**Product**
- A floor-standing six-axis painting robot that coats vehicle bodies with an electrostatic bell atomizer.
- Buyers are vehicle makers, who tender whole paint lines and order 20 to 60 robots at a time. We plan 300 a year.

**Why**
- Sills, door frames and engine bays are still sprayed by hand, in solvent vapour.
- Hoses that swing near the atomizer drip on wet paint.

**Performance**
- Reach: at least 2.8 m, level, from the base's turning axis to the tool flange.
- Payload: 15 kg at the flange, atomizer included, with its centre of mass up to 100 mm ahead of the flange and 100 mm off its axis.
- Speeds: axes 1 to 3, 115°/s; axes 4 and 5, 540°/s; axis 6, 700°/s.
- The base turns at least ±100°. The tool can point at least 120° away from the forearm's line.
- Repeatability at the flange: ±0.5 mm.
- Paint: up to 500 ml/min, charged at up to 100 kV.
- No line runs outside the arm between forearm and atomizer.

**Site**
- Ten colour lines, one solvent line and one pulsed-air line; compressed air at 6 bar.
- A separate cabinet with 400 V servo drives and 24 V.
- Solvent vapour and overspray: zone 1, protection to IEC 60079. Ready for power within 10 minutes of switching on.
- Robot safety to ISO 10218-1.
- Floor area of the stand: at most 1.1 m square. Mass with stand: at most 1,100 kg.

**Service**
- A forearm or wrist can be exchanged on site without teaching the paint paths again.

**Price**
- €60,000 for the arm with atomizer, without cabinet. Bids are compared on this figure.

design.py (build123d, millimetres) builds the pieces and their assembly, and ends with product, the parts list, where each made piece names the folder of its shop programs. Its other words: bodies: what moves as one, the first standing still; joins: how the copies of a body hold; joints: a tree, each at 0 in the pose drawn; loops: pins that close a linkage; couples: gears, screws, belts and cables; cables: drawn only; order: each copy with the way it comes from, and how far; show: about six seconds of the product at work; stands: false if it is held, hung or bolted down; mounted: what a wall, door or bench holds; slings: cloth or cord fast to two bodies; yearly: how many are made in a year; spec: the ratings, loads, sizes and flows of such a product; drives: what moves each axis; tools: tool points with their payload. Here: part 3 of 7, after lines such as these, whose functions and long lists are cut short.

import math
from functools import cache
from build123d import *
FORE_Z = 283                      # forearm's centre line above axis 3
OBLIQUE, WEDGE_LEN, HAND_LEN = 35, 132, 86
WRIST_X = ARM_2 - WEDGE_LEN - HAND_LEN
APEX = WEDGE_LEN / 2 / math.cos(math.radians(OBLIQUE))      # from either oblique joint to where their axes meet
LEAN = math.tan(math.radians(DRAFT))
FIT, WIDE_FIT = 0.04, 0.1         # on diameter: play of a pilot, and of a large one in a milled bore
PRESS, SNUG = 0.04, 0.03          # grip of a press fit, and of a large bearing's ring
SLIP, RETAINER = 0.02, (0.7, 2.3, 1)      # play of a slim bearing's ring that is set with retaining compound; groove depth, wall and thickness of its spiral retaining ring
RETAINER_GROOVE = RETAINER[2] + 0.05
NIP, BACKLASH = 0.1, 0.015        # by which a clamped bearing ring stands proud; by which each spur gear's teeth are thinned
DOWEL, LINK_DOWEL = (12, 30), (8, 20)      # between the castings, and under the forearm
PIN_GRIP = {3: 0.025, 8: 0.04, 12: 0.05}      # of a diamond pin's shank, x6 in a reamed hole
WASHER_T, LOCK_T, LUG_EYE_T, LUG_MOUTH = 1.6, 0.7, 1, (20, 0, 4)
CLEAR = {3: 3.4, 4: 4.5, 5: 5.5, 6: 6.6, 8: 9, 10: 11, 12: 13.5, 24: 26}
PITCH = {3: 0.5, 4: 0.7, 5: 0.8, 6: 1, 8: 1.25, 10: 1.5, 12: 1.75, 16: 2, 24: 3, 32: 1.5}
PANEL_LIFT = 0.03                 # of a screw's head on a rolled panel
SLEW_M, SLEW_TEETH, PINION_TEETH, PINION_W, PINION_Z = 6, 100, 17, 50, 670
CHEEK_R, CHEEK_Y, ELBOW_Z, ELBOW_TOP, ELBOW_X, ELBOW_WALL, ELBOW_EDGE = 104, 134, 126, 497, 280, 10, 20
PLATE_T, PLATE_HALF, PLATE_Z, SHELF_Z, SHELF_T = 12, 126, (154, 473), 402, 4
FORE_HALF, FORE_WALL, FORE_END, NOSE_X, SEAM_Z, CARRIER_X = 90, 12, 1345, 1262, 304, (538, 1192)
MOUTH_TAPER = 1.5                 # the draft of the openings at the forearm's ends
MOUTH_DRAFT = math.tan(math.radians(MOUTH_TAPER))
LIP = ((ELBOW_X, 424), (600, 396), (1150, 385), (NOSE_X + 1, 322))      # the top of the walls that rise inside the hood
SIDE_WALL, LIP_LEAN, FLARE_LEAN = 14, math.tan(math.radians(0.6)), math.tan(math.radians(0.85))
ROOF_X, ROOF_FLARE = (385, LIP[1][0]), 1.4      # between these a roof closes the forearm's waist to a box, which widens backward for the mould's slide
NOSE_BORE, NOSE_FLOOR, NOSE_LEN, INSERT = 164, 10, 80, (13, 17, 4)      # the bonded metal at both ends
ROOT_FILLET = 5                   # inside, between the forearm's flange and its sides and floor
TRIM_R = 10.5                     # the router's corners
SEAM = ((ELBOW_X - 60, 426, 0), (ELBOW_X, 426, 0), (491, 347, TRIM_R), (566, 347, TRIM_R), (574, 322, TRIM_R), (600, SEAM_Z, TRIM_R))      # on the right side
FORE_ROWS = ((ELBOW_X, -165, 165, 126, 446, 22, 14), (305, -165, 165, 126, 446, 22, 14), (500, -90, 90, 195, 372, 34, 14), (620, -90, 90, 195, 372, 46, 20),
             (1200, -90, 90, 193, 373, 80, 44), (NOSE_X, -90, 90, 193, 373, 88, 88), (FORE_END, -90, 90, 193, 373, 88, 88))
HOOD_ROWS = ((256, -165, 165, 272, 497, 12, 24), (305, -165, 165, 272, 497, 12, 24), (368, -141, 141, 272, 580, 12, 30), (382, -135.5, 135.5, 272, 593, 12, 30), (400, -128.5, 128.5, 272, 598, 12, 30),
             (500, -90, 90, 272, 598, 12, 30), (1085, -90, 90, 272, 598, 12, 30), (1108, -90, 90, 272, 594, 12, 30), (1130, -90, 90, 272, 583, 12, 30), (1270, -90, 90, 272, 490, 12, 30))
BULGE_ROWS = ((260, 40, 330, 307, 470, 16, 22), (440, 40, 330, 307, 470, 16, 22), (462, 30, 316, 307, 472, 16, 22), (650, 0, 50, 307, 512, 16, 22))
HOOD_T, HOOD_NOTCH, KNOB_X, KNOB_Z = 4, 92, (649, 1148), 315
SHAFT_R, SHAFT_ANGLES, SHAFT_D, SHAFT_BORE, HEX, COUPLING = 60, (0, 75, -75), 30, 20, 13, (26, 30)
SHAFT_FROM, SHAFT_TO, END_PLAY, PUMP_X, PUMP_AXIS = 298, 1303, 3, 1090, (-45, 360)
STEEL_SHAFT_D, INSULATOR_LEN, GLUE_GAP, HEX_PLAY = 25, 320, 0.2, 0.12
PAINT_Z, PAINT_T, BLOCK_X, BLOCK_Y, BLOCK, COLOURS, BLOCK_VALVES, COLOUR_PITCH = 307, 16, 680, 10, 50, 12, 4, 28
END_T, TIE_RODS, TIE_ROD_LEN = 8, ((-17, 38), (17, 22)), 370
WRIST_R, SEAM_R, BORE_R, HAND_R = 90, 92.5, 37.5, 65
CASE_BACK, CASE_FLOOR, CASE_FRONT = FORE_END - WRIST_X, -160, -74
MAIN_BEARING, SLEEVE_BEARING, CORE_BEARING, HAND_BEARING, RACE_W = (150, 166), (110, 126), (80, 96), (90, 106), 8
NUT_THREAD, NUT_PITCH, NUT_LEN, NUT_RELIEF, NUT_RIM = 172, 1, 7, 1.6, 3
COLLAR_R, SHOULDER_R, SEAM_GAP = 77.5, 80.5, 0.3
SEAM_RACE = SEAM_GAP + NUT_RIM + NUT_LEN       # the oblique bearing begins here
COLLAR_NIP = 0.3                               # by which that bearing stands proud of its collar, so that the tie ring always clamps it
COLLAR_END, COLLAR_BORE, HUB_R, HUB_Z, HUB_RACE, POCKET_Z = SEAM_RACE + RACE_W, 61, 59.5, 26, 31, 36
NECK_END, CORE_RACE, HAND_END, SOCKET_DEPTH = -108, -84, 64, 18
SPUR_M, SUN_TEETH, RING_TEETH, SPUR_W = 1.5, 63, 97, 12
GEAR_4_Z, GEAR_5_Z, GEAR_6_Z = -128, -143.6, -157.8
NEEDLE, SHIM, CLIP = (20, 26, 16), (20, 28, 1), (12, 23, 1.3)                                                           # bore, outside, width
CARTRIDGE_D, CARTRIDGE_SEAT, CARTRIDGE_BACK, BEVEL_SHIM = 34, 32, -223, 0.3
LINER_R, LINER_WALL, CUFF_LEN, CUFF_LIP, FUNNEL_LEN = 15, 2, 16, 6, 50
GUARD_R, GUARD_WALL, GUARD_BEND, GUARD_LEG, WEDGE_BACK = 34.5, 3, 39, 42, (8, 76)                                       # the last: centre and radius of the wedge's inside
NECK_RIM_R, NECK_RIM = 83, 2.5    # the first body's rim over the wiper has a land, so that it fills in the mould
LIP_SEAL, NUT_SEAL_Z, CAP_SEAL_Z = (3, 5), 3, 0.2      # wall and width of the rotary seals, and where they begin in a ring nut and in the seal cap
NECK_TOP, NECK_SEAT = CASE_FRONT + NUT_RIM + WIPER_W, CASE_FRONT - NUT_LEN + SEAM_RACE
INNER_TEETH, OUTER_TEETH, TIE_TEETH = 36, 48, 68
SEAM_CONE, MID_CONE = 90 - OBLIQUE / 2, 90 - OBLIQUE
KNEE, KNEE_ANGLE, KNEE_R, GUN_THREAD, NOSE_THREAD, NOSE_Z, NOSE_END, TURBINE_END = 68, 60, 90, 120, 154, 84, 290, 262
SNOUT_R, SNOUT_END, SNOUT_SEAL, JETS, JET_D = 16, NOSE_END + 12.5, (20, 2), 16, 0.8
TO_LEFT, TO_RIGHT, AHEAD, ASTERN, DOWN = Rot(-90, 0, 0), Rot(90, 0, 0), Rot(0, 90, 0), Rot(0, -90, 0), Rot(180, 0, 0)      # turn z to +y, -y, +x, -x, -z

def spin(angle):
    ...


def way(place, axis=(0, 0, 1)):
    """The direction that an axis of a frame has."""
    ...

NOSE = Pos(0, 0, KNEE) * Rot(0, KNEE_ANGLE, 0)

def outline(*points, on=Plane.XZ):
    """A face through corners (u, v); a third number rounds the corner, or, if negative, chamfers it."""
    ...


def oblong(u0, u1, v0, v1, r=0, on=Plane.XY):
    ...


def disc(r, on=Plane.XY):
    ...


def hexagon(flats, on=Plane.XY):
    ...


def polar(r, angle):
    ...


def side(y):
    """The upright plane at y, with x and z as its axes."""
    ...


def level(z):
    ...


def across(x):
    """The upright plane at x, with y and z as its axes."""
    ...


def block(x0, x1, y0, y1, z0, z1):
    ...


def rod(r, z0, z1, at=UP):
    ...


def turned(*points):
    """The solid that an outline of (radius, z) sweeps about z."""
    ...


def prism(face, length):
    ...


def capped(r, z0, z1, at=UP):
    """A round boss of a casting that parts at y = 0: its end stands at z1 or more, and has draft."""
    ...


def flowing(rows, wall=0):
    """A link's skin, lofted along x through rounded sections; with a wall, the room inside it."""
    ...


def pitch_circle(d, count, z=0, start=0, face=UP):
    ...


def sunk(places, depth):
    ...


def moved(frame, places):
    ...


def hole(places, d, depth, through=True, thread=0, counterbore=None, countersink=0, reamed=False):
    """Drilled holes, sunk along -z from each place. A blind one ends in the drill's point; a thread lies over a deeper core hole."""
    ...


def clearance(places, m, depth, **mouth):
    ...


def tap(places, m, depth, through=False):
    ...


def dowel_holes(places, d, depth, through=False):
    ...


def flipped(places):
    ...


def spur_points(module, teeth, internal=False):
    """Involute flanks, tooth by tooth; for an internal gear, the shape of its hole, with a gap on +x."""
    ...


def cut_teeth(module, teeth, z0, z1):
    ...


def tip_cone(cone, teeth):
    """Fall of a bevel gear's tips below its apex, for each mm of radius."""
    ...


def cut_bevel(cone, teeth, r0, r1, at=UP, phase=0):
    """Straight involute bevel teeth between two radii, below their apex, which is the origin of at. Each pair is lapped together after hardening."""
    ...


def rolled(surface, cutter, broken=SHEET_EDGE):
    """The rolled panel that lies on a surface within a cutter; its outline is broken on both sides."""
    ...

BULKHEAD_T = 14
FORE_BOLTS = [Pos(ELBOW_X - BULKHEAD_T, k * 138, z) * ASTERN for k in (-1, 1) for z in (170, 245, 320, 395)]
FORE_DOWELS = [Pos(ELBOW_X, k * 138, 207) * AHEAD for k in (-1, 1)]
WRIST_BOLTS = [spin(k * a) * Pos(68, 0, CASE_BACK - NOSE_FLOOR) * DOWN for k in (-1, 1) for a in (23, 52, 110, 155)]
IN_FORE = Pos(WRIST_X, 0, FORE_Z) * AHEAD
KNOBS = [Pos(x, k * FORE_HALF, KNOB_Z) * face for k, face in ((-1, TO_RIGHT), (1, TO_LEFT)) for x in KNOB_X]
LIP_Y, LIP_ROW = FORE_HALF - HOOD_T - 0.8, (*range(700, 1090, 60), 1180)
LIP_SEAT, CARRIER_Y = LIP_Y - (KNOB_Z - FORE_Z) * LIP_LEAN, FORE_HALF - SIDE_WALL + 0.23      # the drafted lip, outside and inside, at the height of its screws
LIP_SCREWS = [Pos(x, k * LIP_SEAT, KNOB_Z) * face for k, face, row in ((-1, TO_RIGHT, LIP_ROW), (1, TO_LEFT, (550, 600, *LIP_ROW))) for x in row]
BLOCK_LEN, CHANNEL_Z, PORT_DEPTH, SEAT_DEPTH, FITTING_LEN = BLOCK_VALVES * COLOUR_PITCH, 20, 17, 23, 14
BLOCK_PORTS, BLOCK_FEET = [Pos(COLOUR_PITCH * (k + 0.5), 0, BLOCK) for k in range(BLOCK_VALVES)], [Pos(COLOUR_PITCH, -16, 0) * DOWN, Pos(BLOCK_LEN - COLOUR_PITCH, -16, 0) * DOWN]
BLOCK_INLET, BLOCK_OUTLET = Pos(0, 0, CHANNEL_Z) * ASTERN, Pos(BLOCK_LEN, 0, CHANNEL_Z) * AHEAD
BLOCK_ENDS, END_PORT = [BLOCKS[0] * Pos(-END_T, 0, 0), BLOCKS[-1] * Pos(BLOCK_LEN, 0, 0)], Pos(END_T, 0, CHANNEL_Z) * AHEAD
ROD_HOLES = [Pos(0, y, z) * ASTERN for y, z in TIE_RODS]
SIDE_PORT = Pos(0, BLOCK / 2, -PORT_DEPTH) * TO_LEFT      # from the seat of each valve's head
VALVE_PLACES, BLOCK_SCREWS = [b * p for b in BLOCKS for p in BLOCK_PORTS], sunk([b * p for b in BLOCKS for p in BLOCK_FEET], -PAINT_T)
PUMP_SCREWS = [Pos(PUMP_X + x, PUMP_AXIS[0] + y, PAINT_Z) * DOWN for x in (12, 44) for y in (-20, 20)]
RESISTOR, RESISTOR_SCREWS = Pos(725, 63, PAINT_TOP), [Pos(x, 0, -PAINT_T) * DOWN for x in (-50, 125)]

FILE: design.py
def fore_loft(inset, top=None):
    """The forearm's skin, less an inset; it has draft up and down from its middle. With a top, its sides rise to that height, leaning in for a lip and out for the room."""
    sections = []
    for x, _, wide, bottom, roof, low, high in FORE_ROWS:
        room = inset == SIDE_WALL
        flared = room and x < ROOF_X[1]
        half, z0, z1 = wide - inset + ROOF_FLARE * flared, bottom + min(inset, FORE_WALL), top or roof
        lean = FLARE_LEAN if flared else LIP_LEAN if room else -LIP_LEAN if top else -LEAN
        flank = [(half - (FORE_Z - z0) * LEAN, z0, low - inset), (half, FORE_Z, 0), (half + (z1 - FORE_Z) * lean, z1, 0 if top else high)]
        sections.append(outline(*flank, *[(-y, z, r) for y, z, r in flank[::-1]], on=across(x)).outer_wire())
    return Solid.make_loft(sections, ruled=True)


def forearm_opening(right):
    """Side view of what lies over the seam, which is level on the left and climbs on the right."""
    seam = SEAM if right else [(SEAM[0][0], SEAM_Z)]
    return outline(*seam, (NOSE_X, SEAM_Z, TRIM_R), (NOSE_X + 400 * MOUTH_DRAFT, SEAM_Z + 400), (SEAM[0][0], SEAM_Z + 400))


def over_seam():
    """Side view of what lies over the right side's seam."""
    return outline(*[(x + HOOD_GAP * (r > 0), z + HOOD_GAP, r) for x, z, r in SEAM], (FORE_END, SEAM_Z + HOOD_GAP), (FORE_END, 700), (SEAM[0][0], 700))


FORE_WINDOW = (-PLATE_HALF - 2, PLATE_HALF + 2, PLATE_Z[0] - 2, 500)


def forearm_room():
    with BuildPart() as room:
        add(fore_loft(SIDE_WALL, 600) & block(ELBOW_X + FORE_WALL, NOSE_X, -200, 200, 0, 700))
        fillet(room.faces().sort_by(Axis.X)[0].edges().sort_by(Axis.Z)[:-1], ROOT_FILLET)
    return room.part.solid()


def roof_z(x):
    """The underside of the forearm's roof."""
    (x0, z0), (x1, z1) = LIP[:2]
    return z0 + (z1 - z0) * (x - x0) / (x1 - x0) - FORE_WALL


def forearm_roof():
    back, front = ROOF_X
    return prism(outline((back, roof_z(back)), (front, roof_z(front)), (front - 3, roof_z(front) + 2 * FORE_WALL), (back + 3, roof_z(back) + 2 * FORE_WALL), on=side(200)), 400)


def nose_radius(depth):
    """Of the tapered socket in the forearm's nose."""
    return NOSE_BORE / 2 - depth * MOUTH_DRAFT


def forearm_mouths():
    """The window for the motor plate, and the socket for the nose flange."""
    depth = FORE_END - NOSE_X
    return [Solid.extrude_taper(oblong(*FORE_WINDOW, 12, across(ELBOW_X)), (FORE_WALL, 0, 0), MOUTH_TAPER),
            IN_FORE * turned((0, CASE_BACK - depth), (nose_radius(depth), CASE_BACK - depth), (nose_radius(0), CASE_BACK), (0, CASE_BACK))]


def forearm_blank():
    with BuildPart() as trough:
        add(fore_loft(0))
        for k in (-1, 1):
            extrude(forearm_opening(k < 0), 200, dir=(0, k, 0), mode=Mode.SUBTRACT)
        add(fore_loft(FORE_HALF - LIP_Y, 500) & prism(outline((ELBOW_X, FORE_Z + 10), *LIP, (LIP[-1][0], FORE_Z + 10), on=side(200)), 400))
        add([forearm_room() - forearm_roof(), *forearm_mouths()], mode=Mode.SUBTRACT)
    return trough.part


def make_forearm():
    with BuildPart() as arm:
        add(forearm_blank())
        hole(sunk(FORE_BOLTS, BULKHEAD_T), INSERT[0], FORE_WALL)
        dowel_holes(flipped(FORE_DOWELS), LINK_DOWEL[0], FORE_WALL, True)
        clearance(sunk(KNOBS, FORE_HALF - LIP_SEAT), 8, LIP_SEAT - CARRIER_Y)
        clearance(LIP_SCREWS, 6, LIP_SEAT - CARRIER_Y, countersink=13.44)
    return arm.part


def make_root_insert():
    """Bonded through the forearm's flange, it bears on the elbow itself, so that no screw's preload rests on the plastic."""
    shank, head, high = INSERT
    with BuildPart() as insert:
        revolve(outline((0, 0), (shank / 2 - 0.05, 0, -0.3), (shank / 2 - 0.05, FORE_WALL), (head / 2, FORE_WALL, -0.5), (head / 2, FORE_WALL + high, -0.5), (0, FORE_WALL + high)), Axis.Z)
        tap([DOWN], 8, FORE_WALL + high, True)
    return insert.part


def nose_flange_blank():
    bore, back, floor = NOSE_BORE / 2 - 4, CASE_BACK - NOSE_LEN, CASE_BACK - NOSE_FLOOR
    return turned((BORE_R - 3, CASE_BACK, -1), (nose_radius(0) - 0.1, CASE_BACK, -0.3), (nose_radius(NOSE_LEN) - 0.1, back, -1), (bore, back), (bore, floor), (BORE_R - 3, floor, -1))


def make_nose_flange():
    """The wrist's seat. It is bonded into the forearm in a jig, which sets the arm's length and squareness."""
    with BuildPart() as flange:
        add(nose_flange_blank())
        add([rod((CARTRIDGE_D + WIDE_FIT) / 2, CASE_BACK - NOSE_FLOOR, CASE_BACK, p) for p in PINION_FRAMES], mode=Mode.SUBTRACT)
        clearance(flipped(sunk(WRIST_BOLTS, NOSE_FLOOR)), 8, NOSE_FLOOR)
    return flange.part


@cache
def hood_shell(wall):
    with BuildPart() as main:
        add(flowing(HOOD_ROWS, wall))
        fillet([e for f in main.faces().filter_by(Axis.X) for e in f.edges()], 10 - wall)
    bulge = flowing(BULGE_ROWS, wall)
    shell = main.part.fuse(bulge).solid()
    return shell.fillet(wall + 0.2, new_edges(main.part, bulge, combined=shell)) if wall else shell


HOOD_GAP, CHAIN_NOTCH, NOTCH_X = 1, (200, ELBOW_X + 18, 175, 322), NOSE_X - 11


def make_hood():
    with BuildPart() as hood:
        add(hood_shell(0))
        add(hood_shell(HOOD_T), mode=Mode.SUBTRACT)
        extrude(oblong(SEAM[0][0], FORE_END, 100, 700, 0, side(0)) - over_seam(), 400, mode=Mode.SUBTRACT)
        add([block(0, FORE_END, 0, 400, 100, SEAM_Z + HOOD_GAP), block(0, ELBOW_X + 1, -400, 400, 0, 700), prism(oblong(*CHAIN_NOTCH, 10, level(300)), 20), rod(HOOD_NOTCH, NOTCH_X - WRIST_X, 0, IN_FORE)], mode=Mode.SUBTRACT)
        clearance(KNOBS, 8, HOOD_T)
    return hood.part


def make_hood_knob():
    with BuildPart() as knob:
        revolve(outline((0, -27), (4, -27, -0.8), (4, -10), (3.2, -10), (3.2, -7.5), (4, -7.5), (4, 0), (10, 0, -0.5), (10, 6, 3), (0, 6)), Axis.Z)
    return knob.part


def make_paint_carrier():
    """An insulating shelf for colour changer and pump; screwed along both lips, it closes the forearm to a box."""
    with BuildPart() as carrier:
        extrude(oblong(*CARRIER_X, -CARRIER_Y, CARRIER_Y, 0, level(PAINT_Z)), PAINT_T)
        tap(sunk(KNOBS, FORE_HALF - CARRIER_Y), 8, 19)
        tap(sunk(LIP_SCREWS, LIP_SEAT - CARRIER_Y), 6, 19)
        clearance(BLOCK_SCREWS + PUMP_SCREWS + moved(RESISTOR, RESISTOR_SCREWS), 6, PAINT_T)
    return carrier.part


def valve_seats(places, outlet):
    """For cartridge valves: a recess for the O-ring under the head, and a flat seat for the one under the nose."""
    hole(places, 12, 14, False, PITCH[12], counterbore=(17, 1.5))
    hole(places, 4, outlet, False, counterbore=(9, SEAT_DEPTH))


def make_colour_block():
    """Four valves open onto one smooth channel; three blocks on two tie rods serve ten colours, solvent and pulsed air."""
    with BuildPart() as manifold:
        extrude(oblong(0, BLOCK_LEN, -BLOCK / 2, BLOCK / 2), BLOCK)
        hole([BLOCK_OUTLET], 5, BLOCK_LEN / 2 + 1, False, counterbore=(11, 1.5))      # for an O-ring
        hole([BLOCK_INLET], 5, BLOCK_LEN / 2 + 1, False)
        hole(ROD_HOLES + flipped(sunk(ROD_HOLES, BLOCK_LEN)), CLEAR[6], BLOCK_LEN / 2 + 1, False)
        tap([p * SIDE_PORT for p in BLOCK_PORTS], 6, 10)
        valve_seats(BLOCK_PORTS, BLOCK - CHANNEL_Z)
        hole([p * SIDE_PORT for p in BLOCK_PORTS], 4, BLOCK / 2, False)
        tap(BLOCK_FEET, 6, 11)
    return manifold.part


def make_block_end():
    """Takes the tie rods' nuts, and the plug or the outlet of the channel."""
    with BuildPart() as end:
        extrude(oblong(0, END_T, -BLOCK / 2, BLOCK / 2), BLOCK)
        hole([END_PORT], 6, END_T, True, PITCH[6], counterbore=(11, 1.5))
        clearance(flipped(sunk(ROD_HOLES, END_T)), 6, END_T)
    return end.part


def shaft_tube(d, length):
    with BuildPart() as tube:
        extrude(disc(d / 2) - disc(SHAFT_BORE / 2), length)
    return tube.part


PUMP_SHAFT_TO = PUMP_X - 6
COUPLING_SCREW = Pos(12, 0, 10) * AHEAD


def make_wrist_shaft():
    """Steel, beside the live paint gear; conductive epoxy bonds it to its coupling, and so to the wrist."""
    return shaft_tube(STEEL_SHAFT_D, SHAFT_TO - SHAFT_FROM - 2 * (COUPLING[0] + END_PLAY) - INSULATOR_LEN - 3 * GLUE_GAP)


def make_shaft_insulator():
    """It leaves 260 mm between earthed and live metal; its fibres lie at 45 degrees, which makes it stiff in torsion."""
    return shaft_tube(SHAFT_D, INSULATOR_LEN)


def make_shaft_joiner():
    """Bonded half into the insulator and half into the steel shaft."""
    r, half = SHAFT_BORE / 2 - 0.05, COUPLING[1]
    with BuildPart() as joiner:
        revolve(outline((7, -half), (r, -half, -1), (r, half, -1), (7, half)), Axis.Z)
    return joiner.part


def make_pump_shaft():
    return shaft_tube(SHAFT_D, PUMP_SHAFT_TO - SHAFT_FROM - 2 * (COUPLING[0] + END_PLAY + GLUE_GAP))


def coupling_blank():
    socket, spigot = COUPLING
    return turned((HEX / 2, 0, -2), (12, 0, -0.5), (12, socket), (SHAFT_BORE / 2 - 0.05, socket), (SHAFT_BORE / 2 - 0.05, socket + spigot, -0.5), (7.8, socket + spigot), (7.8, socket), (HEX / 2, socket))


def make_shaft_coupling():
    """A hexagon socket, bonded into the end of an insulating shaft; a set screw on one flat takes out its play."""
    with BuildPart() as coupling:
        add(coupling_blank())
        extrude(hexagon(HEX + HEX_PLAY), COUPLING[0], mode=Mode.SUBTRACT)
        tap([COUPLING_SCREW], 8, 12 - HEX / 2, True)
    return coupling.part


BAND_SCREWS = [spin(a) * Pos(WRIST_R + 3.5, 0, CASE_BACK + 18) * AHEAD for a in (-105, 15, 135)]


def make_wrist_band():
    with BuildPart() as band:
        revolve(outline((WRIST_R + 0.1, CASE_BACK + 1, -0.5), (WRIST_R + 3.5, CASE_BACK + 1, -1), (WRIST_R + 3.5, CASE_BACK + 51, -1), (WRIST_R + 0.1, CASE_BACK + 51, -0.5)), Axis.Z)
        clearance(BAND_SCREWS, 4, 3.4)
    return band.part


# ================================================================ wrist
PINION_FRAMES = [spin(a) * Pos(SHAFT_R, 0, 0) for a in SHAFT_ANGLES]
JOURNAL, JOURNAL_D = (CARTRIDGE_BACK - SHIM[2] - 0.1, CASE_FLOOR + SHIM[2] + 0.1), NEEDLE[0] - 0.03
GUIDE_R, GUIDE_T = 41, 8
RING_SCREWS = [spin(30 + 60 * k) * Pos(79.5, 0, -98) * AHEAD for k in range(6)]
RETAINER_T, RETAINER_SCREWS = 3, pitch_circle(138, 4, NECK_END - 3, 45, DOWN)
TIE_T, TIE_SCREWS, TIE_DOWELS = 5.5, pitch_circle(132, 6, COLLAR_END + 5.5, 30), pitch_circle(132, 2, COLLAR_END)
HUB_DOWELS, HUB_PLAY = pitch_circle(111.6, 8, HUB_Z, 22.5), 0.1
CAP_SCREWS = pitch_circle(118, 6, HAND_END + 6, 30)
TOOL_SEAT, TOOL_SCREWS = HAND_END - 3, pitch_circle(83.6, 8, HAND_LEN - 7, 22.5)
KEY, KEY_TURNS, KEY_PLAY = (6, 4, 12), (0, 180), 0.01      # the sleeves are too thin for keys of their bores' size; both hubs are bonded with retaining compound as well
GUN_DOWEL = Pos(-52.5, 0, 0)      # clocks the atomizer on the tool flange
TILT = Rot(0, OBLIQUE, 0)
WEDGE_SIDES = [TILT, Pos(0, 0, WEDGE_LEN) * Rot(0, -OBLIQUE, 0) * DOWN]
HAND_SEAM = Rot(0, -OBLIQUE, 0) * DOWN
SCALE_T, SCALE_HALF, SCALE_Z, SCALE_AT = 2, 18, (-10, -0.3), spin(180)      # the mastering plates at both oblique seams, on the bodies' long sides
SCALE_SCREWS = [spin(a) * Pos(SEAM_R + SCALE_T + PANEL_LIFT, 0, -4.5) * AHEAD for a in (-7, 7)]
ZERO_LINE = (NECK_TOP + 4, NECK_TOP + 20, 2, NECK_RIM_R - 0.4)      # of axis 4: from, to, width, radius of its floor


def main_seat(mouth, k):
    """Thread of a ring nut and seat of a main bearing behind it, from the mouth inward; k is the way in."""
    seat = MAIN_BEARING[1] / 2
    return [(NUT_THREAD / 2, mouth, -0.5), (NUT_THREAD / 2, mouth + k * (NUT_LEN - NUT_RELIEF)), (NUT_THREAD / 2 + 0.3, mouth + k * (NUT_LEN - NUT_RELIEF)), (NUT_THREAD / 2 + 0.3, mouth + k * NUT_LEN),
            (seat, mouth + k * NUT_LEN, -0.5), (seat, mouth + k * (NUT_LEN + RACE_W)), (SHOULDER_R, mouth + k * (NUT_LEN + RACE_W))]


def make_wrist_housing():
    with BuildPart() as housing:
        revolve(outline((BORE_R, CASE_BACK + GUIDE_T), (GUIDE_R, CASE_BACK + GUIDE_T), (GUIDE_R, CASE_BACK, -0.5), (WRIST_R, CASE_BACK, -1), (WRIST_R, CASE_FRONT, -0.5), *main_seat(CASE_FRONT, -1), (SHOULDER_R, CASE_FLOOR), (BORE_R, CASE_FLOOR)), Axis.Z)
        hole([p * Pos(0, 0, CASE_BACK) * DOWN for p in PINION_FRAMES], CARTRIDGE_SEAT, CASE_FLOOR - CASE_BACK, reamed=True)
        hole([Pos(0, WRIST_R, CASE_FRONT - 11) * TO_LEFT], 3, 1, False)      # the zero mark of axis 4
        tap(sunk(WRIST_BOLTS, NOSE_FLOOR), 8, 17)
        tap(sunk(BAND_SCREWS, 3.5), 4, 7)
    return housing.part

def make_guide_plate():
    """Keeps the hoses apart where they enter the wrist; it is pressed into the housing."""
    pilot, back, front = BORE_R - 3.15, CASE_BACK - 8, CASE_BACK + GUIDE_T
    with BuildPart() as plate:
        revolve(outline((0, back), (pilot, back, -1), (pilot, CASE_BACK), (GUIDE_R + PRESS, CASE_BACK, -0.5), (GUIDE_R + PRESS, front, -1), (0, front)), Axis.Z)
        hole([Pos(0, 0, front), *pitch_circle(40, 6, front)], 16, front - back)
    return plate.part


def make_liner_funnel():
    """Gathers the hoses from the guide plate into the liner, whose end turns in its socket."""
    r, socket, throat, end = BORE_R + PRESS, LINER_R + 0.1, LINER_R - LINER_WALL, FUNNEL_LEN + CUFF_LEN
    with BuildPart() as funnel:
        revolve(outline((29, 0), (r, 0, -0.3), (r, CUFF_LEN), (socket + 4, FUNNEL_LEN), (socket + 4, end, -1), (socket, end, -1), (socket, FUNNEL_LEN), (throat, FUNNEL_LEN), (throat, FUNNEL_LEN - 6, 10)), Axis.Z)
    return funnel.part


def make_liner_bush():
    """In the tool flange; the liner's other end turns in it, so that the axes bend the liner but do not twist it."""
    r, socket, mouth = BORE_R + PRESS, LINER_R + 0.1, LINER_R - LINER_WALL
    with BuildPart() as bush:
        revolve(outline((mouth, 0, 5), (r, 0, -0.3), (r, CUFF_LEN, -1), (socket, CUFF_LEN, -1), (socket, CUFF_LIP), (mouth, CUFF_LIP)), Axis.Z)
    return bush.part


def make_mitre_guard():
    """A smooth elbow, captive in the bores of both idlers, covers their mesh; its foot is bonded to the wedge, which keeps it clear of them."""
    start = APEX - GUARD_BEND * math.tan(math.radians(OBLIQUE))
    middle, centre = (TILT * Pos(0, 0, start)).position, (TILT * Pos(-GUARD_BEND, 0, start)).position

    def elbow(r):
        bend = Solid.revolve(TILT * disc(r, level(start)), 2 * OBLIQUE, Axis(centre, (0, -1, 0)))
        return bend.fuse(*[rod(r, APEX - GUARD_LEG, start, leg) for leg in WEDGE_SIDES])
    with BuildPart() as guard:
        add(rod(11, middle.X, WEDGE_LEN, Pos(0, 0, WEDGE_LEN / 2) * AHEAD) & rod(WEDGE_BACK[1] - 0.1, 0, WEDGE_LEN, Pos(WEDGE_BACK[0], 0, 0)))
        add(elbow(GUARD_R))
        add(elbow(GUARD_R - GUARD_WALL), mode=Mode.SUBTRACT)
        with Locations(*sunk(WEDGE_SIDES, GUARD_LEG - APEX)):
            add(turned((0, 0), (GUARD_R - 1.2, 0), (GUARD_R - GUARD_WALL - 0.5, 8), (0, 8)), mode=Mode.SUBTRACT)
    return guard.part


def make_pinion_cartridge():
    """Holds a pinion's two HK 2016 needle bearings apart; the three cartridges also locate the wrist in the forearm."""
    seat, bore, cup = (CARTRIDGE_SEAT + 1.5 * PRESS) / 2, (NEEDLE[1] - PRESS) / 2, NEEDLE[2] + 0.5
    with BuildPart() as cartridge:
        revolve(outline((bore, CARTRIDGE_BACK, -0.3), (CARTRIDGE_D / 2, CARTRIDGE_BACK, -2), (CARTRIDGE_D / 2, CASE_BACK), (seat, CASE_BACK), (seat, CASE_FLOOR, -0.5), (bore, CASE_FLOOR, -0.3),
                        (bore, CASE_FLOOR - cup), (11, CASE_FLOOR - cup), (11, CARTRIDGE_BACK + cup), (bore, CARTRIDGE_BACK + cup)), Axis.Z)
    return cartridge.part


def bevel_shim(bore, outside):
    """Chosen by thickness when the wrist is built, it moves a bevel sleeve into mesh until the play is gone."""
    with BuildPart() as shim:
        extrude(disc(outside / 2) - disc(bore / 2 + 0.2), BEVEL_SHIM)
    return shim.part


def make_idler_shim():
    return bevel_shim(HAND_BEARING[0], 95)


def make_twist_shim():
    return bevel_shim(CORE_BEARING[0], 85)


def make_bend_shim():
    return bevel_shim(SLEEVE_BEARING[0], 115)


def make_mastering_plate():
    """Axis 5 is at zero when its notch stands at the mark on the wedge."""
    with BuildPart() as plate:
        band = spin(-30) * Face.revolve(Edge.make_line((SEAM_R, 0, -20), (SEAM_R, 0, 10)), 60, Axis.Z)
        blank = oblong(-SCALE_HALF, SCALE_HALF, *SCALE_Z, 2, Plane.YZ) - oblong(-1, 1, -5, 1, 0, Plane.YZ)
        add(rolled(band, prism(blank.face(), 120)))
        clearance(SCALE_SCREWS, 3, SCALE_T)
    return plate.part


def pinion_blank(gear_z):
    tip, end, (back, front) = SPUR_M * (PINION_TEETH / 2 + 1), SHAFT_TO - WRIST_X, JOURNAL
    groove = [(7.7, back - CLIP[2] - 0.05), (CLIP[0] / 2, back - CLIP[2] - 0.05), (CLIP[0] / 2, back)]
    return turned((0, end - 22), (7.7, end - 22, -1), *groove, (JOURNAL_D / 2, back, -0.5), (JOURNAL_D / 2, front), (11, front), (11, gear_z), (tip, gear_z, -0.3), (tip, gear_z + SPUR_W, -0.3), (0, gear_z + SPUR_W))


def pinion(gear_z):
    end = SHAFT_TO - WRIST_X
    with BuildPart() as shaft:
        add(pinion_blank(gear_z))
        cut_teeth(SPUR_M, PINION_TEETH, gear_z, gear_z + SPUR_W)
        extrude(disc(9, level(end - 22)) - hexagon(HEX, level(end - 22)), 22, dir=(0, 0, 1), mode=Mode.SUBTRACT)
    return shaft.part


def make_roll_pinion():
    return pinion(GEAR_4_Z)


def make_bend_pinion():
    return pinion(GEAR_5_Z)


def make_twist_pinion():
    return pinion(GEAR_6_Z)


NUT_NOTCHES = pitch_circle(2 * WRIST_R, 4, start=60)      # for a thin hook spanner
MAIN_SEAT = (MAIN_BEARING[0] + SNUG) / 2


def make_ring_nut():
    """Set with thread locker, it clamps a main bearing's outer ring, which lies at z = 0; it carries the seal."""
    r, top, end = COLLAR_R + 0.4, NUT_LEN + NUT_RIM, NUT_LEN + 0.1 - NUT_RELIEF
    with BuildPart() as nut:
        revolve(outline((SHOULDER_R, 0, -0.3), (NUT_THREAD / 2, 0, -0.7), (NUT_THREAD / 2, end), (NUT_THREAD / 2 - 0.8, end), (NUT_THREAD / 2 - 0.8, NUT_LEN + 0.1), (WRIST_R, NUT_LEN + 0.1),
                        (WRIST_R, top, -0.5), (r, top, -0.3), (r, NUT_SEAL_Z + LIP_SEAL[1]), (SHOULDER_R, NUT_SEAL_Z + LIP_SEAL[1])), Axis.Z)
        add([rod(3, NUT_LEN, top, p) for p in NUT_NOTCHES], mode=Mode.SUBTRACT)
    return nut.part


def make_seal_sleeve():
    """The hardened, plunge-ground track of a seam's seal; it is also the shoulder of the main bearing's inner ring."""
    bore = MAIN_SEAT - PRESS
    with BuildPart() as sleeve:
        revolve(outline((bore, 0, -0.3), (COLLAR_R, 0), (COLLAR_R, SEAM_RACE - 1.5), (COLLAR_R - 0.5, SEAM_RACE), (bore, SEAM_RACE)), Axis.Z)
    return sleeve.part


def collar(stock):
    """The side of an oblique joint that carries the bearing's inner ring, about the oblique axis."""
    if stock:
        return capped(SEAM_R, -7, stock).fuse(capped(COLLAR_R + stock, 0, COLLAR_END + stock)).solid()
    return turned((0, -7), (SEAM_R, -7), (SEAM_R, 0), (MAIN_SEAT, 0), (MAIN_SEAT, COLLAR_END - COLLAR_NIP, -0.5), (0, COLLAR_END - COLLAR_NIP))


def neck_line():
    return [(0, NECK_END), (MAIN_SEAT, NECK_END, -0.5), (MAIN_SEAT, NECK_SEAT), (COLLAR_R, NECK_SEAT), (COLLAR_R, NECK_TOP), (0, NECK_TOP)]


@cache
def first_outer(stock=0):
    with BuildPart() as body:
        loft([disc(NECK_RIM_R, level(NECK_TOP + NECK_RIM)), TILT * disc(SEAM_R, level(-7))])
        extrude(disc(NECK_RIM_R, level(NECK_TOP)), NECK_RIM)
        add([TILT * collar(stock), capped(COLLAR_R + stock, -NECK_TOP, stock - NECK_END, DOWN) if stock else turned(*neck_line())])
    return body.part


def first_bores():
    return [rod(60, NECK_END - 30, 20), rod(COLLAR_BORE, -20, COLLAR_END + 40, TILT)]


def make_first_body():
    with BuildPart() as body:
        add(first_outer())
        add([*first_bores(), rod(SLEEVE_BEARING[1] / 2, NECK_END - 1, NECK_END + RACE_W)], mode=Mode.SUBTRACT)
        tap(sunk(RING_SCREWS, 4.5), 4, 7)
        tap(sunk(RETAINER_SCREWS, RETAINER_T), 4, 8.2)
        tap(sunk(moved(TILT, TIE_SCREWS), TIE_T), 4, 7.6)
        hole(moved(TILT, TIE_DOWELS), 3, 5.5, False, reamed=True)
        tap(sunk(moved(TILT * SCALE_AT, SCALE_SCREWS), SCALE_T), 3, 5)
        z0, z1, width, floor = ZERO_LINE
        extrude(oblong(-width / 2, width / 2, z0, z1, width / 2, side(floor)), -10, mode=Mode.SUBTRACT)
    return body.part


def ring_gear_blank():
    bore, front = MAIN_BEARING[0] / 2, CASE_FRONT - NUT_LEN - RACE_W
    tips = SPUR_M * (RING_TEETH / 2 - 0.9)
    return turned((tips, GEAR_4_Z), (79.5, GEAR_4_Z, -0.5), (79.5, front - 1), (COLLAR_R, front - 1), (COLLAR_R, front), (bore, front, -0.5), (bore, GEAR_4_Z + SPUR_W), (tips, GEAR_4_Z + SPUR_W))


def make_ring_gear():
    """It is pressed home against the bearing's inner ring, and the body is drilled through it for the screws."""
    with BuildPart() as gear:
        add(ring_gear_blank())
        extrude(outline(*spur_points(SPUR_M, RING_TEETH, True), on=level(GEAR_4_Z - 1)), SPUR_W + 2, mode=Mode.SUBTRACT)
        clearance(RING_SCREWS, 4, 4.5, countersink=9)
    return gear.part


def make_sleeve_retainer():
    with BuildPart() as retainer:
        extrude(disc(74.5, level(NECK_END - RETAINER_T)) - disc(60, level(NECK_END - RETAINER_T)), RETAINER_T, dir=(0, 0, 1))
        clearance(RETAINER_SCREWS, 4, RETAINER_T)
    return retainer.part


def crown(cone, teeth, r0, r1, apex=0, k=-1):
    """The tips of bevel teeth, from the outer radius to the inner; k = -1 if the gear lies below its apex."""
    return [(r, apex + k * r * tip_cone(cone, teeth)) for r in (r1, r0)]


def ring_groove(r, z, k, outward):
    """For a retaining ring beside a bearing's face at z, from below; k is the side on which it lies, and outward is 1 in a bore and -1 on a shaft."""
    floor, (low, high) = r + outward * RETAINER[0], sorted((z, z + k * RETAINER_GROOVE))
    return [(r, low), (floor, low), (floor, high), (r, high)]


def bend_sleeve_blank():
    seat, bore, lip = (SLEEVE_BEARING[0] + SNUG) / 2, (CORE_BEARING[1] + SLIP) / 2, NECK_END + SOCKET_DEPTH
    return turned((45.02, NECK_END, -0.5), (seat, NECK_END, -0.5), (seat, NECK_END + RACE_W + BEVEL_SHIM), (58, NECK_END + RACE_W + BEVEL_SHIM), *crown(SEAM_CONE, OUTER_TEETH, 49.5, 58),
                  (49.5, CORE_RACE + RACE_W + 4), (bore, CORE_RACE + RACE_W + 4, -0.5), *ring_groove(bore, CORE_RACE + RACE_W, 1, 1)[::-1],
                  (bore, CORE_RACE), (45, CORE_RACE), (45, lip + 4), (42.5, lip + 4), (42.5, lip), (45.02, lip))


def make_bend_sleeve():
    """Turns the wedge through the outer pair of bevel rings."""
    with BuildPart() as sleeve:
        add(bend_sleeve_blank())
        cut_bevel(SEAM_CONE, OUTER_TEETH, 49.5, 58)
        add([spin(a) * block(0, 47.2, -(KEY[0] + KEY_PLAY) / 2, (KEY[0] + KEY_PLAY) / 2, NECK_END - 1, CORE_RACE + 1) for a in KEY_TURNS], mode=Mode.SUBTRACT)
    return sleeve.part


def keyseats(r, z):
    """For two square-ended keys whose feet lie at r; they bear along their whole length."""
    for angle in KEY_TURNS:
        extrude(spin(angle) * oblong(-KEY[0] / 2, KEY[0] / 2, z - (KEY[2] + KEY[0]) / 2, z + (KEY[2] + KEY[0]) / 2, KEY[0] / 2, across(r)), KEY[1], mode=Mode.SUBTRACT)


SUN_TIP = SPUR_M * (SUN_TEETH / 2 + 1)
BEND_KEY, TWIST_KEY = (43, NECK_END + 6.5), (38.7, GEAR_6_Z + SPUR_W / 2)


def bend_gear_blank():
    return turned((41, GEAR_5_Z, -0.3), (SUN_TIP, GEAR_5_Z, -0.3), (SUN_TIP, GEAR_5_Z + SPUR_W, -0.3), (45, GEAR_5_Z + SPUR_W), (45, NECK_END + SOCKET_DEPTH - 0.1, -0.5), (41, NECK_END + SOCKET_DEPTH - 0.1, -0.3))


def make_bend_gear():
    with BuildPart() as gear:
        add(bend_gear_blank())
        cut_teeth(SPUR_M, SUN_TEETH, GEAR_5_Z, GEAR_5_Z + SPUR_W)
        keyseats(*BEND_KEY)
    return gear.part


def twist_sleeve_blank():
    shank, seat, shoulder = (CORE_BEARING[0] - FIT) / 2, (CORE_BEARING[0] - SLIP) / 2, CORE_RACE + RACE_W + BEVEL_SHIM
    return turned((BORE_R, CASE_FLOOR + 0.5, -0.5), (shank, CASE_FLOOR + 0.5, -0.5), (shank, CORE_RACE - RETAINER_GROOVE), *ring_groove(seat, CORE_RACE, -1, -1)[1:], (seat, shoulder), (42, shoulder), (42, -28), (45, -25),
                  *crown(SEAM_CONE, INNER_TEETH, BORE_R, 45))


def make_twist_sleeve():
    with BuildPart() as sleeve:
        add(twist_sleeve_blank())
        cut_bevel(SEAM_CONE, INNER_TEETH, BORE_R, 45)
        keyseats(*TWIST_KEY)
    return sleeve.part


def twist_gear_blank():
    bore = CORE_BEARING[0] / 2
    return turned((bore, GEAR_6_Z, -0.3), (SUN_TIP, GEAR_6_Z, -0.3), (SUN_TIP, GEAR_6_Z + SPUR_W, -0.3), (bore, GEAR_6_Z + SPUR_W, -0.3))


def make_twist_gear():
    with BuildPart() as gear:
        add(twist_gear_blank())
        cut_teeth(SPUR_M, SUN_TEETH, GEAR_6_Z, GEAR_6_Z + SPUR_W)
        add([spin(a) * block(0, 42.9, -(KEY[0] + KEY_PLAY) / 2, (KEY[0] + KEY_PLAY) / 2, GEAR_6_Z - 1, GEAR_6_Z + SPUR_W + 1) for a in KEY_TURNS], mode=Mode.SUBTRACT)
    return gear.part


def make_thrust_washer():
    with BuildPart() as washer:
        extrude(disc(45) - disc(CORE_BEARING[0] / 2 + 0.3), 2)
    return washer.part


def tie_ring_blank():
    return turned((COLLAR_BORE, COLLAR_END), (COLLAR_R, COLLAR_END), (COLLAR_R, COLLAR_END + 1), (79.5, COLLAR_END + 1), *crown(MID_CONE, TIE_TEETH, 71, 79.5, APEX), (71, COLLAR_END + TIE_T), (COLLAR_BORE, COLLAR_END + TIE_T))


def make_tie_ring():
    """Two of these mesh inside the wedge, so that its joints turn against each other; each clamps a bearing's inner ring."""
    with BuildPart() as ring:
        add(tie_ring_blank())
        cut_bevel(MID_CONE, TIE_TEETH, 71, 79.5, Pos(0, 0, APEX), 90 / TIE_TEETH)
        clearance(TIE_SCREWS, 4, TIE_T)
        hole(sunk(TIE_DOWELS, -TIE_T), 3, TIE_T, reamed=True)
    return ring.part


@cache
def wedge_outer(stock=0):
    """Two like halves, each from an oblique seam to the middle plane, where a fine groove runs round."""
    mouth = SEAM_GAP + NUT_RIM
    waist = Face(Wire([Edge.make_ellipse(SEAM_R / math.cos(math.radians(5)), SEAM_R, Plane((0, 0, 20), way(Rot(0, -5, 0), (1, 0, 0)), way(Rot(0, -5, 0))))]))
    middle = [Face(Wire([Edge.make_ellipse(79 - sink, 90.5 - sink, Plane((13, 0, WEDGE_LEN / 2 - 1 + sink), (1, 0, 0), (0, 0, 1)))])) for sink in (0, 1)]
    with BuildPart() as half:
        loft([TILT * disc(SEAM_R, level(mouth)), TILT * waist, *middle], ruled=True)
        if stock:
            add(capped(SEAM_R, -mouth, stock - mouth, TILT * DOWN))
    return half.part.fuse(half.part.mirror(level(WEDGE_LEN / 2))).solid()


def wedge_hollow(stock=0):
    """One side's bores, about its oblique axis, as far as the middle plane."""
    mouth, hub = SEAM_GAP + NUT_RIM, (HAND_BEARING[1] + SLIP) / 2
    seat = [(0, -30), (SHOULDER_R, -30)] if stock else [(0, -5), (NUT_THREAD / 2 + 0.5, -5), (NUT_THREAD / 2 + 0.5, mouth), (NUT_THREAD / 2, mouth + 0.5), *main_seat(mouth, 1)[1:]]
    core = [(51, HUB_Z - stock)] if stock else [(hub, HUB_Z, -0.5), (hub, HUB_RACE + RACE_W), (51, HUB_RACE + RACE_W)]
    with BuildPart() as hollow:
        add(TILT * turned(*seat, (SHOULDER_R, POCKET_Z, 1), (HUB_R, POCKET_Z, 1), (HUB_R, HUB_Z - stock), *core, (51, 130), (0, 130)))
        add(block(-200, 200, -200, 200, WEDGE_LEN / 2, 300), mode=Mode.SUBTRACT)
        add([block(85, 200, -60, 60, 0, 300), block(50, 200, -70, 70, 30, 300) - rod(WEDGE_BACK[1], 0, 300, Pos(WEDGE_BACK[0], 0, 0))], mode=Mode.SUBTRACT)
    return hollow.part


@cache
def grease_ports():
    """Two plugged holes beside the wedge's middle seam lead to the idlers' teeth."""
    rays = [Axis((0, 0, WEDGE_LEN / 2 - 7), (*polar(1, angle), 0)) for angle in (48, 60)]
    return [Location(Plane(max((p for p, _ in wedge_outer().find_intersection_points(ray)), key=ray.direction.dot), z_dir=ray.direction)) for ray in rays]


def make_wedge():
    with BuildPart() as wedge:
        add(wedge_outer())
        add([wedge_hollow(), wedge_hollow().mirror(level(WEDGE_LEN / 2))], mode=Mode.SUBTRACT)
        add(rod((HAND_BEARING[1] + SLIP) / 2 + RETAINER[0], HUB_RACE - RETAINER_GROOVE, HUB_RACE, WEDGE_SIDES[1]), mode=Mode.SUBTRACT)      # on the other side the wedge bevel holds the bearing
        hole([TILT * p * DOWN for p in HUB_DOWELS], 3, 6, False, reamed=True)
        hole(grease_ports(), 5, 36)
        tap(grease_ports(), 6, 10)
        hole([seam * SCALE_AT * Pos(SEAM_R, 0, SEAM_RACE - 3) * AHEAD for seam in WEDGE_SIDES], 3, 1, False)      # the zero marks of axis 5
    return wedge.part


def wedge_bevel_blank():
    spigot = (HAND_BEARING[1] + SLIP + 2 * PRESS) / 2
    return turned(*crown(SEAM_CONE, OUTER_TEETH, 49.5, 58, k=1)[::-1], (58, HUB_Z), (spigot, HUB_Z), (spigot, HUB_RACE, -0.5), (50.5, HUB_RACE), (50.5, HUB_RACE - 1), (49.5, HUB_RACE - 1))


def make_wedge_bevel():
    """Its pressed spigot alone centres it. The dowels have play in their holes, which retaining compound fills, so that all eight carry the torque."""
    with BuildPart() as ring:
        add(wedge_bevel_blank())
        cut_bevel(SEAM_CONE, OUTER_TEETH, 49.5, 58, DOWN)
        hole(HUB_DOWELS, 3 + HUB_PLAY, 2.5, False, reamed=True)
    return ring.part


def idler_blank():
    r, seat = HAND_BEARING[0] / 2, (HAND_BEARING[0] - SLIP) / 2
    return turned(*crown(SEAM_CONE, INNER_TEETH, BORE_R, r, k=1)[::-1], (r, HUB_RACE - 6), (47, HUB_RACE - 4), (47, HUB_RACE - BEVEL_SHIM), (seat, HUB_RACE - BEVEL_SHIM), *ring_groove(seat, HUB_RACE + RACE_W, 1, -1),
                  (seat, HUB_RACE + RACE_W + 3), (r - 0.2, HUB_RACE + RACE_W + 4), *crown(MID_CONE, INNER_TEETH, BORE_R, r - 0.2, APEX))


def make_idler():
    """A sleeve with bevel teeth at both ends; two of them carry axis 6 through the wedge."""
    with BuildPart() as idler:
        add(idler_blank())
        cut_bevel(SEAM_CONE, INNER_TEETH, BORE_R, 45, DOWN)
        cut_bevel(MID_CONE, INNER_TEETH, BORE_R, 45, Pos(0, 0, APEX))
    return idler.part


@cache
def third_outer(stock=0):
    with BuildPart() as body:
        loft([Rot(0, -OBLIQUE, 0) * disc(SEAM_R, level(7)), disc(HAND_R + 0.5, level(HAND_END - 1))])
        add([HAND_SEAM * collar(stock), (capped if stock else rod)(HAND_R + 0.5, HAND_END - 1, HAND_END - NIP + stock)])
    return body.part


def third_bores():
    return [rod(49, -14, HAND_END + 30), rod(COLLAR_BORE, -20, COLLAR_END + 30, HAND_SEAM)]


def make_third_body():
    with BuildPart() as body:
        add(third_outer())
        add([*third_bores(), rod(HAND_BEARING[1] / 2, HAND_END - RACE_W, HAND_END + 1)], mode=Mode.SUBTRACT)
        tap(sunk(CAP_SCREWS, 6), 4, 7.2)
        tap(sunk(moved(HAND_SEAM, TIE_SCREWS), TIE_T), 4, 7.6)
        hole(moved(HAND_SEAM, TIE_DOWELS), 3, 5.5, False, reamed=True)
        tap(sunk(moved(HAND_SEAM * SCALE_AT, SCALE_SCREWS), SCALE_T), 3, 5)
    return body.part


def flange_sleeve_blank():
    seat, race = HAND_BEARING[0] / 2, HAND_END - RACE_W
    return turned(*crown(SEAM_CONE, INNER_TEETH, BORE_R, seat, k=1)[::-1], (seat, race - 6), (47, race - 4), (47, race - BEVEL_SHIM), (seat, race - BEVEL_SHIM), (seat, TOOL_SEAT - NIP, -0.3), (BORE_R, TOOL_SEAT - NIP, -0.3))


def make_flange_sleeve():
    with BuildPart() as sleeve:
        add(flange_sleeve_blank())
        cut_bevel(SEAM_CONE, INNER_TEETH, BORE_R, 45, DOWN)
        tap(sunk(TOOL_SCREWS, HAND_LEN - 7 - TOOL_SEAT), 3, 8)
    return sleeve.part


def make_seal_cap():
    floor = HAND_END + CAP_SEAL_Z + LIP_SEAL[1]
    with BuildPart() as cap:
        revolve(outline((50.5, HAND_END), (HAND_R, HAND_END, -0.3), (HAND_R, HAND_END + 6, -0.8), (47.9, HAND_END + 6, -0.3), (47.9, floor), (50.5, floor)), Axis.Z)
        clearance(CAP_SCREWS, 4, 6, countersink=9)
        hole([Pos(HAND_R, 0, HAND_END + 3) * AHEAD], 2, 1, False)      # the zero mark of axis 6, opposite the tool flange's dowel
    return cap.part


FLANGE_BACK = HAND_LEN - 10


def make_tool_flange():
    """A 75 mm bore, a rim for the union nut, and a 92 mm pilot and a dowel for the atomizer."""
    with BuildPart() as flange:
        revolve(outline((BORE_R, TOOL_SEAT, -0.3), (44.98, TOOL_SEAT, -0.3), (44.98, HAND_END), (47.5, HAND_END, -0.3), (47.5, FLANGE_BACK), (58.5, FLANGE_BACK, -0.3), (58.5, HAND_LEN, -0.5),
                        (46, HAND_LEN, -0.3), (46, HAND_LEN - 3), (BORE_R, HAND_LEN - 3, -0.3)), Axis.Z)
        clearance(sunk(TOOL_SCREWS, -4), 3, HAND_LEN - 3 - TOOL_SEAT, counterbore=(6.2, 4))
        hole([Pos(0, 0, HAND_LEN) * GUN_DOWEL], 3, 5.5, False, reamed=True)
    return flange.part


def make_union_nut():
    with BuildPart() as nut:
        revolve(outline((52, FLANGE_BACK - 5, -0.3), (HAND_R - 0.5, FLANGE_BACK - 5, -1), (HAND_R - 0.5, FLANGE_BACK + 3), (HAND_R - 1.5, FLANGE_BACK + 3), (HAND_R - 1.5, FLANGE_BACK + 6), (HAND_R - 0.5, FLANGE_BACK + 6),
                        (HAND_R - 0.5, HAND_LEN + 8, -1), (GUN_THREAD / 2, HAND_LEN + 8, -0.5), (GUN_THREAD / 2, HAND_LEN - 1), (GUN_THREAD / 2 + 0.3, HAND_LEN - 1), (GUN_THREAD / 2 + 0.3, HAND_LEN - 4),
                        (58.7, HAND_LEN - 4), (58.7, FLANGE_BACK), (52, FLANGE_BACK)), Axis.Z)
        hole(pitch_circle(2 * HAND_R - 1, 4, FLANGE_BACK - 1, 0, AHEAD), 4, 3, False)      # for a hook spanner
    return nut.part


# ================================================================ atomizer: z from the tool flange; NOSE looks along the spray
KNEE_REACH = KNEE_R * math.tan(math.radians(KNEE_ANGLE / 2))


def gun_bend(r):
    return Solid.revolve(disc(r, level(KNEE - KNEE_REACH)), KNEE_ANGLE, Axis((KNEE_R, 0, KNEE - KNEE_REACH), (0, 1, 0)))


@cache
def gun_outer(stock=0):
    r, flare, start = GUN_THREAD / 2, NOSE_THREAD / 2, KNEE - KNEE_REACH
    with BuildPart() as elbow:
        add(gun_bend(r))
        if stock:
            add([turned((0, 12), (r + stock, 12), (r, start), (0, start)), capped(r + stock, -12, 3 + stock, DOWN), capped(flare + stock, NOSE_Z - 10, NOSE_Z + stock, NOSE)])
            add(NOSE * turned((0, KNEE_REACH), (r, KNEE_REACH), (r + 2, KNEE_REACH + 5), (flare + stock, NOSE_Z - 10), (0, NOSE_Z - 10)))
        else:
            add(turned((0, -2.8), (45.98, -2.8, -0.5), (45.98, 0), (r, 0, -1), (r, 8.5), (r - 1.1, 8.5), (r - 1.1, 11.5), (r, 11.5), (r, start), (0, start)))
            add(NOSE * turned((0, KNEE_REACH), (r, KNEE_REACH), (r + 2, KNEE_REACH + 5), (flare, NOSE_Z - 12.5), (flare, NOSE_Z, -1), (0, NOSE_Z)))
    return elbow.part


def gun_room(past=10):
    r = 50
    return gun_bend(r).fuse(turned((0, -past), (BORE_R, -past), (BORE_R, 7), (r, KNEE - KNEE_REACH), (0, KNEE - KNEE_REACH)), rod(r, KNEE_REACH, NOSE_Z + past, NOSE)).solid()


def make_atomizer_elbow():
    with BuildPart() as elbow:
        add(gun_outer())
        add([gun_room(), rod(53, NOSE_Z - 8, NOSE_Z + 1, NOSE)], mode=Mode.SUBTRACT)
        hole([GUN_DOWEL * DOWN], 3.1, 4, False)
    return elbow.part


GUN_BLOCK_Z, TURBINE_Z, GUN_BLOCK = NOSE_Z - 48, NOSE_Z - 8, (-20, COLOUR_PITCH + 14, -12.5, 12.5)
GUN_VALVES = [Pos(x, 0, GUN_BLOCK_Z) * DOWN for x in (0, COLOUR_PITCH)]      # the main needle and the dump valve
GUN_INLET, GUN_RETURN = Pos(GUN_BLOCK[0], 0, GUN_BLOCK_Z + PORT_DEPTH) * ASTERN, Pos(COLOUR_PITCH, GUN_BLOCK[3], GUN_BLOCK_Z + 30) * TO_LEFT
GUN_ELBOWS = [GUN_INLET * spin(-155), GUN_RETURN * spin(90)]      # both look back toward the wrist
GUN_SCREWS = [Pos(x, y, GUN_BLOCK_Z) * DOWN for x in (-14, 14) for y in (-8.5, 8.5)]
PAINT_TUBE = (4, 1, TURBINE_Z - 10, NOSE_END + 23)      # diameter, wall, from, to


def make_needle_block():
    """Paint runs past the main needle to the dump valve, so that the hose is flushed into the return line and not through the bell."""
    with BuildPart() as manifold:
        extrude(oblong(*GUN_BLOCK, 0, level(GUN_BLOCK_Z)), TURBINE_Z - GUN_BLOCK_Z)
        valve_seats(GUN_VALVES[:1], SEAT_DEPTH + 2)
        valve_seats(GUN_VALVES[1:], 30)
        tap([GUN_INLET, GUN_RETURN], 6, 9)
        hole([GUN_INLET], 4, COLOUR_PITCH - GUN_BLOCK[0], False)
        hole([Pos(0, 0, TURBINE_Z)], PAINT_TUBE[0] + 0.05, TURBINE_Z - PAINT_TUBE[2], False)
        hole([Pos(0, 0, TURBINE_Z)], 2, 17, False)
        clearance(GUN_SCREWS, 4, TURBINE_Z - GUN_BLOCK_Z)
    return manifold.part


def make_paint_tube():
    """It stands still in the turbine's hollow shaft, clear of it, and ends inside the bell."""
    size, wall, z0, z1 = PAINT_TUBE
    with BuildPart() as tube:
        extrude(disc(size / 2, level(z0)) - disc(size / 2 - wall, level(z0)), z1 - z0, dir=(0, 0, 1))
    return tube.part


def make_nose_nut():
    with BuildPart() as nut:
        revolve(outline((NOSE_THREAD / 2, NOSE_Z - 9, -0.5), (81, NOSE_Z - 9, -1), (81, NOSE_Z + 13, -2), (66.5, NOSE_Z + 13, -0.5), (66.5, NOSE_Z + 8), (75, NOSE_Z + 8), (75, NOSE_Z + 4),
                        (NOSE_THREAD / 2 + 0.3, NOSE_Z + 4), (NOSE_THREAD / 2 + 0.3, NOSE_Z + 1), (NOSE_THREAD / 2, NOSE_Z + 1)), Axis.Z)
        hole(pitch_circle(162, 4, NOSE_Z + 7.5, 0, AHEAD), 4, 3, False)      # for a hook spanner
    return nut.part


def make_nose():
    """Shaping air runs forward in the gap round the turbine."""
    with BuildPart() as nose:
        revolve(outline((38, NOSE_Z), (45, NOSE_Z), (45, NOSE_Z - 4), (52.95, NOSE_Z - 4, -0.5), (52.95, NOSE_Z), (74.5, NOSE_Z), (74.5, NOSE_Z + 8), (66, NOSE_Z + 8), (66, 128, 25), (53, 156, 25), (53, 232, 200), (42, 274, 60), (34.5, NOSE_END),
                        (24, NOSE_END), (24, NOSE_END + 10, -1), (SNOUT_R + 2.5, NOSE_END + 10), (SNOUT_R + 2.5, TURBINE_END), (38, TURBINE_END)), Axis.Z)
    return nose.part

def make_air_ring():
    """Shapes the spray with a ring of air jets. An O-ring on the turbine's snout shuts their gallery off from the gap round the bell's hub."""
    with BuildPart() as ring:
        revolve(outline((24, NOSE_END, -0.5), (34.5, NOSE_END), (20, NOSE_END + 22, 2), (8.3, NOSE_END + 22), (8.3, NOSE_END + 14), (24.3, NOSE_END + 14), (24.3, NOSE_END + 11), (24, NOSE_END + 11)), Axis.Z)
        jets = pitch_circle(30, JETS, NOSE_END + 22)
        hole(flipped(sunk(jets, 8)), 2 * JET_D, 4, False)      # each jet's wider way in
        hole(jets, JET_D, 4)
    return ring.part


BELL_THREAD, BELL_WEB = NOSE_END + 22, (NOSE_END + 25, NOSE_END + 26.5)


def make_bell_cup():
    """The paint strikes the web, is flung through its holes, and runs up the cone to the edge."""
    with BuildPart() as bell:
        revolve(outline((5, NOSE_END + 10), (8, NOSE_END + 10, -0.3), (8, NOSE_END + 26), (10, NOSE_END + 36), (9.6, NOSE_END + 36), (5, BELL_WEB[1]), (0, BELL_WEB[1]), (0, BELL_WEB[0]),
                        (4.5, BELL_WEB[0]), (4.5, BELL_THREAD), (5, BELL_THREAD)), Axis.Z)
        hole(pitch_circle(7.4, 8, BELL_WEB[1]), 1.2, BELL_WEB[1] - BELL_WEB[0])
    return bell.part


# ================================================================ standard parts
# The cap screws of drives and links are class 12.9, and are set with thread locker; their washers are hardened to 300 HV.
HEX_KEY = {3: 2.5, 4: 3, 5: 4, 6: 5, 8: 6, 10: 8, 12: 10}
CAP_HEAD = {3: 5.5, 4: 7, 5: 8.5, 6: 10, 8: 13, 10: 16, 12: 18}
BUTTON_HEAD = {3: 5.7, 4: 7.6, 5: 9.5, 8: 14}


def shank(d, length):
    return [(0, -length), (d / 2, -length, -0.1 * d if d < 6 else -0.6)]


def make_cap_screw(d, length):
    """ISO 4762"""
    with BuildPart() as screw:
        revolve(outline(*shank(d, length), (d / 2, 0), (CAP_HEAD[d] / 2, 0), (CAP_HEAD[d] / 2, d, -0.1 * d), (0, d)), Axis.Z)
        extrude(hexagon(HEX_KEY[d], level(0.45 * d)), d, mode=Mode.SUBTRACT)
    return screw.part


def make_button_screw(d, length):
    """ISO 7380"""
    r, h = BUTTON_HEAD[d] / 2, 0.55 * d
    with BuildPart() as screw:
        revolve(outline(*shank(d, length), (d / 2, 0), (r, 0), (r, 0.15 * h), (0.8 * r, 0.65 * h, 0.8 * r), (0.4 * r, h), (0, h)), Axis.Z)
        extrude(hexagon(0.6 * d, level(0.35 * h)), d, mode=Mode.SUBTRACT)
    return screw.part


def make_countersunk_screw(d, length):
    """ISO 10642"""
    with BuildPart() as screw:
        revolve(outline(*shank(d, length), (d / 2, -0.62 * d), (1.12 * d, 0), (0, 0)), Axis.Z)
        extrude(hexagon(0.6 * d, level(-0.4 * d)), d, mode=Mode.SUBTRACT)
    return screw.part


def make_nut(d, flats, height):
    """ISO 4032"""
    with BuildPart() as nut:
        extrude(spin(30) * hexagon(flats), height)
        revolve(outline((d / 2, 0), (flats / 2, 0), (flats * 0.6, height * 0.1), (flats * 0.6, height * 0.9), (flats / 2, height), (d / 2, height)), Axis.Z, mode=Mode.INTERSECT)
    return nut.part


def make_washer(bore, outside, t):
    return turned((bore / 2, 0), (outside / 2, 0), (outside / 2, t), (bore / 2, t))


def make_stud(d, length):
    return turned(*shank(d, length), (d / 2, 0), (0, 0))


def make_dowel(d, length):
    """ISO 2338"""
    return turned((0, 0), (d / 2, 0, -0.1 * d), (d / 2, length, -0.1 * d), (0, length))


def make_diamond_pin(d, length):
    """Its head is relieved on four sides, and bears on two narrow lands along x."""
    with BuildPart() as pin:
        add(make_dowel(d - FIT, length))
        extrude(outline((0.62 * d, 0), (0, 0.36 * d), (-0.62 * d, 0), (0, -0.36 * d), on=Plane.XY), length, mode=Mode.INTERSECT)
        add(make_dowel(d + PIN_GRIP[d], length / 2))
    return pin.part


def make_key():
    """DIN 6885 B"""
    return prism(oblong(-KEY[0] / 2, KEY[0] / 2, -KEY[2] / 2, KEY[2] / 2, 0, across(0)), KEY[1])


def make_e_clip():
    """DIN 6799"""
    return (make_washer(*CLIP) - block(0, CLIP[1], -0.42 * CLIP[0], 0.42 * CLIP[0], -1, 2)).solid()


def make_retaining_ring(d, outward):
    """Two turns of flat wire, wound into a groove; outward is 1 in a bore and -1 on a shaft."""
    depth, wall, t = RETAINER
    floor = d + outward * (SLIP + 2 * depth)
    return make_washer(*sorted((floor, floor - 2 * outward * wall)), t)


def make_lip_seal(d):
    """A stainless case with two PTFE lips: one keeps the grease in, the other wipes overspray and thinner off."""
    r, (wall, width) = d / 2, LIP_SEAL
    half = [(r + wall + PRESS, 0), (r + 2.2, 0), (r + 2.2, 1.9), (r + 1, 1.6), (r + 0.5, 0.2), (r, 0.2), (r, 0.7), (r + 0.6, 2.2)]
    return turned(*half, *[(radius, width - z) for radius, z in half[::-1]])


def make_needle_bearing(bore, outside, width):
    return turned((bore / 2, 0), (outside / 2, 0, 0.8), (outside / 2, width, 0.8), (bore / 2, width))


def make_earth_lug():
    """A ring terminal, crimped on its wires."""
    with BuildPart() as lug:
        extrude(oblong(-5.5, 12, -5.5, 5.5, 5.5), LUG_EYE_T)
        add(rod(4, -11, 0, Pos(LUG_MOUTH) * AHEAD))
        add(rod(3.2, 0, LUG_EYE_T), mode=Mode.SUBTRACT)
    return lug.part
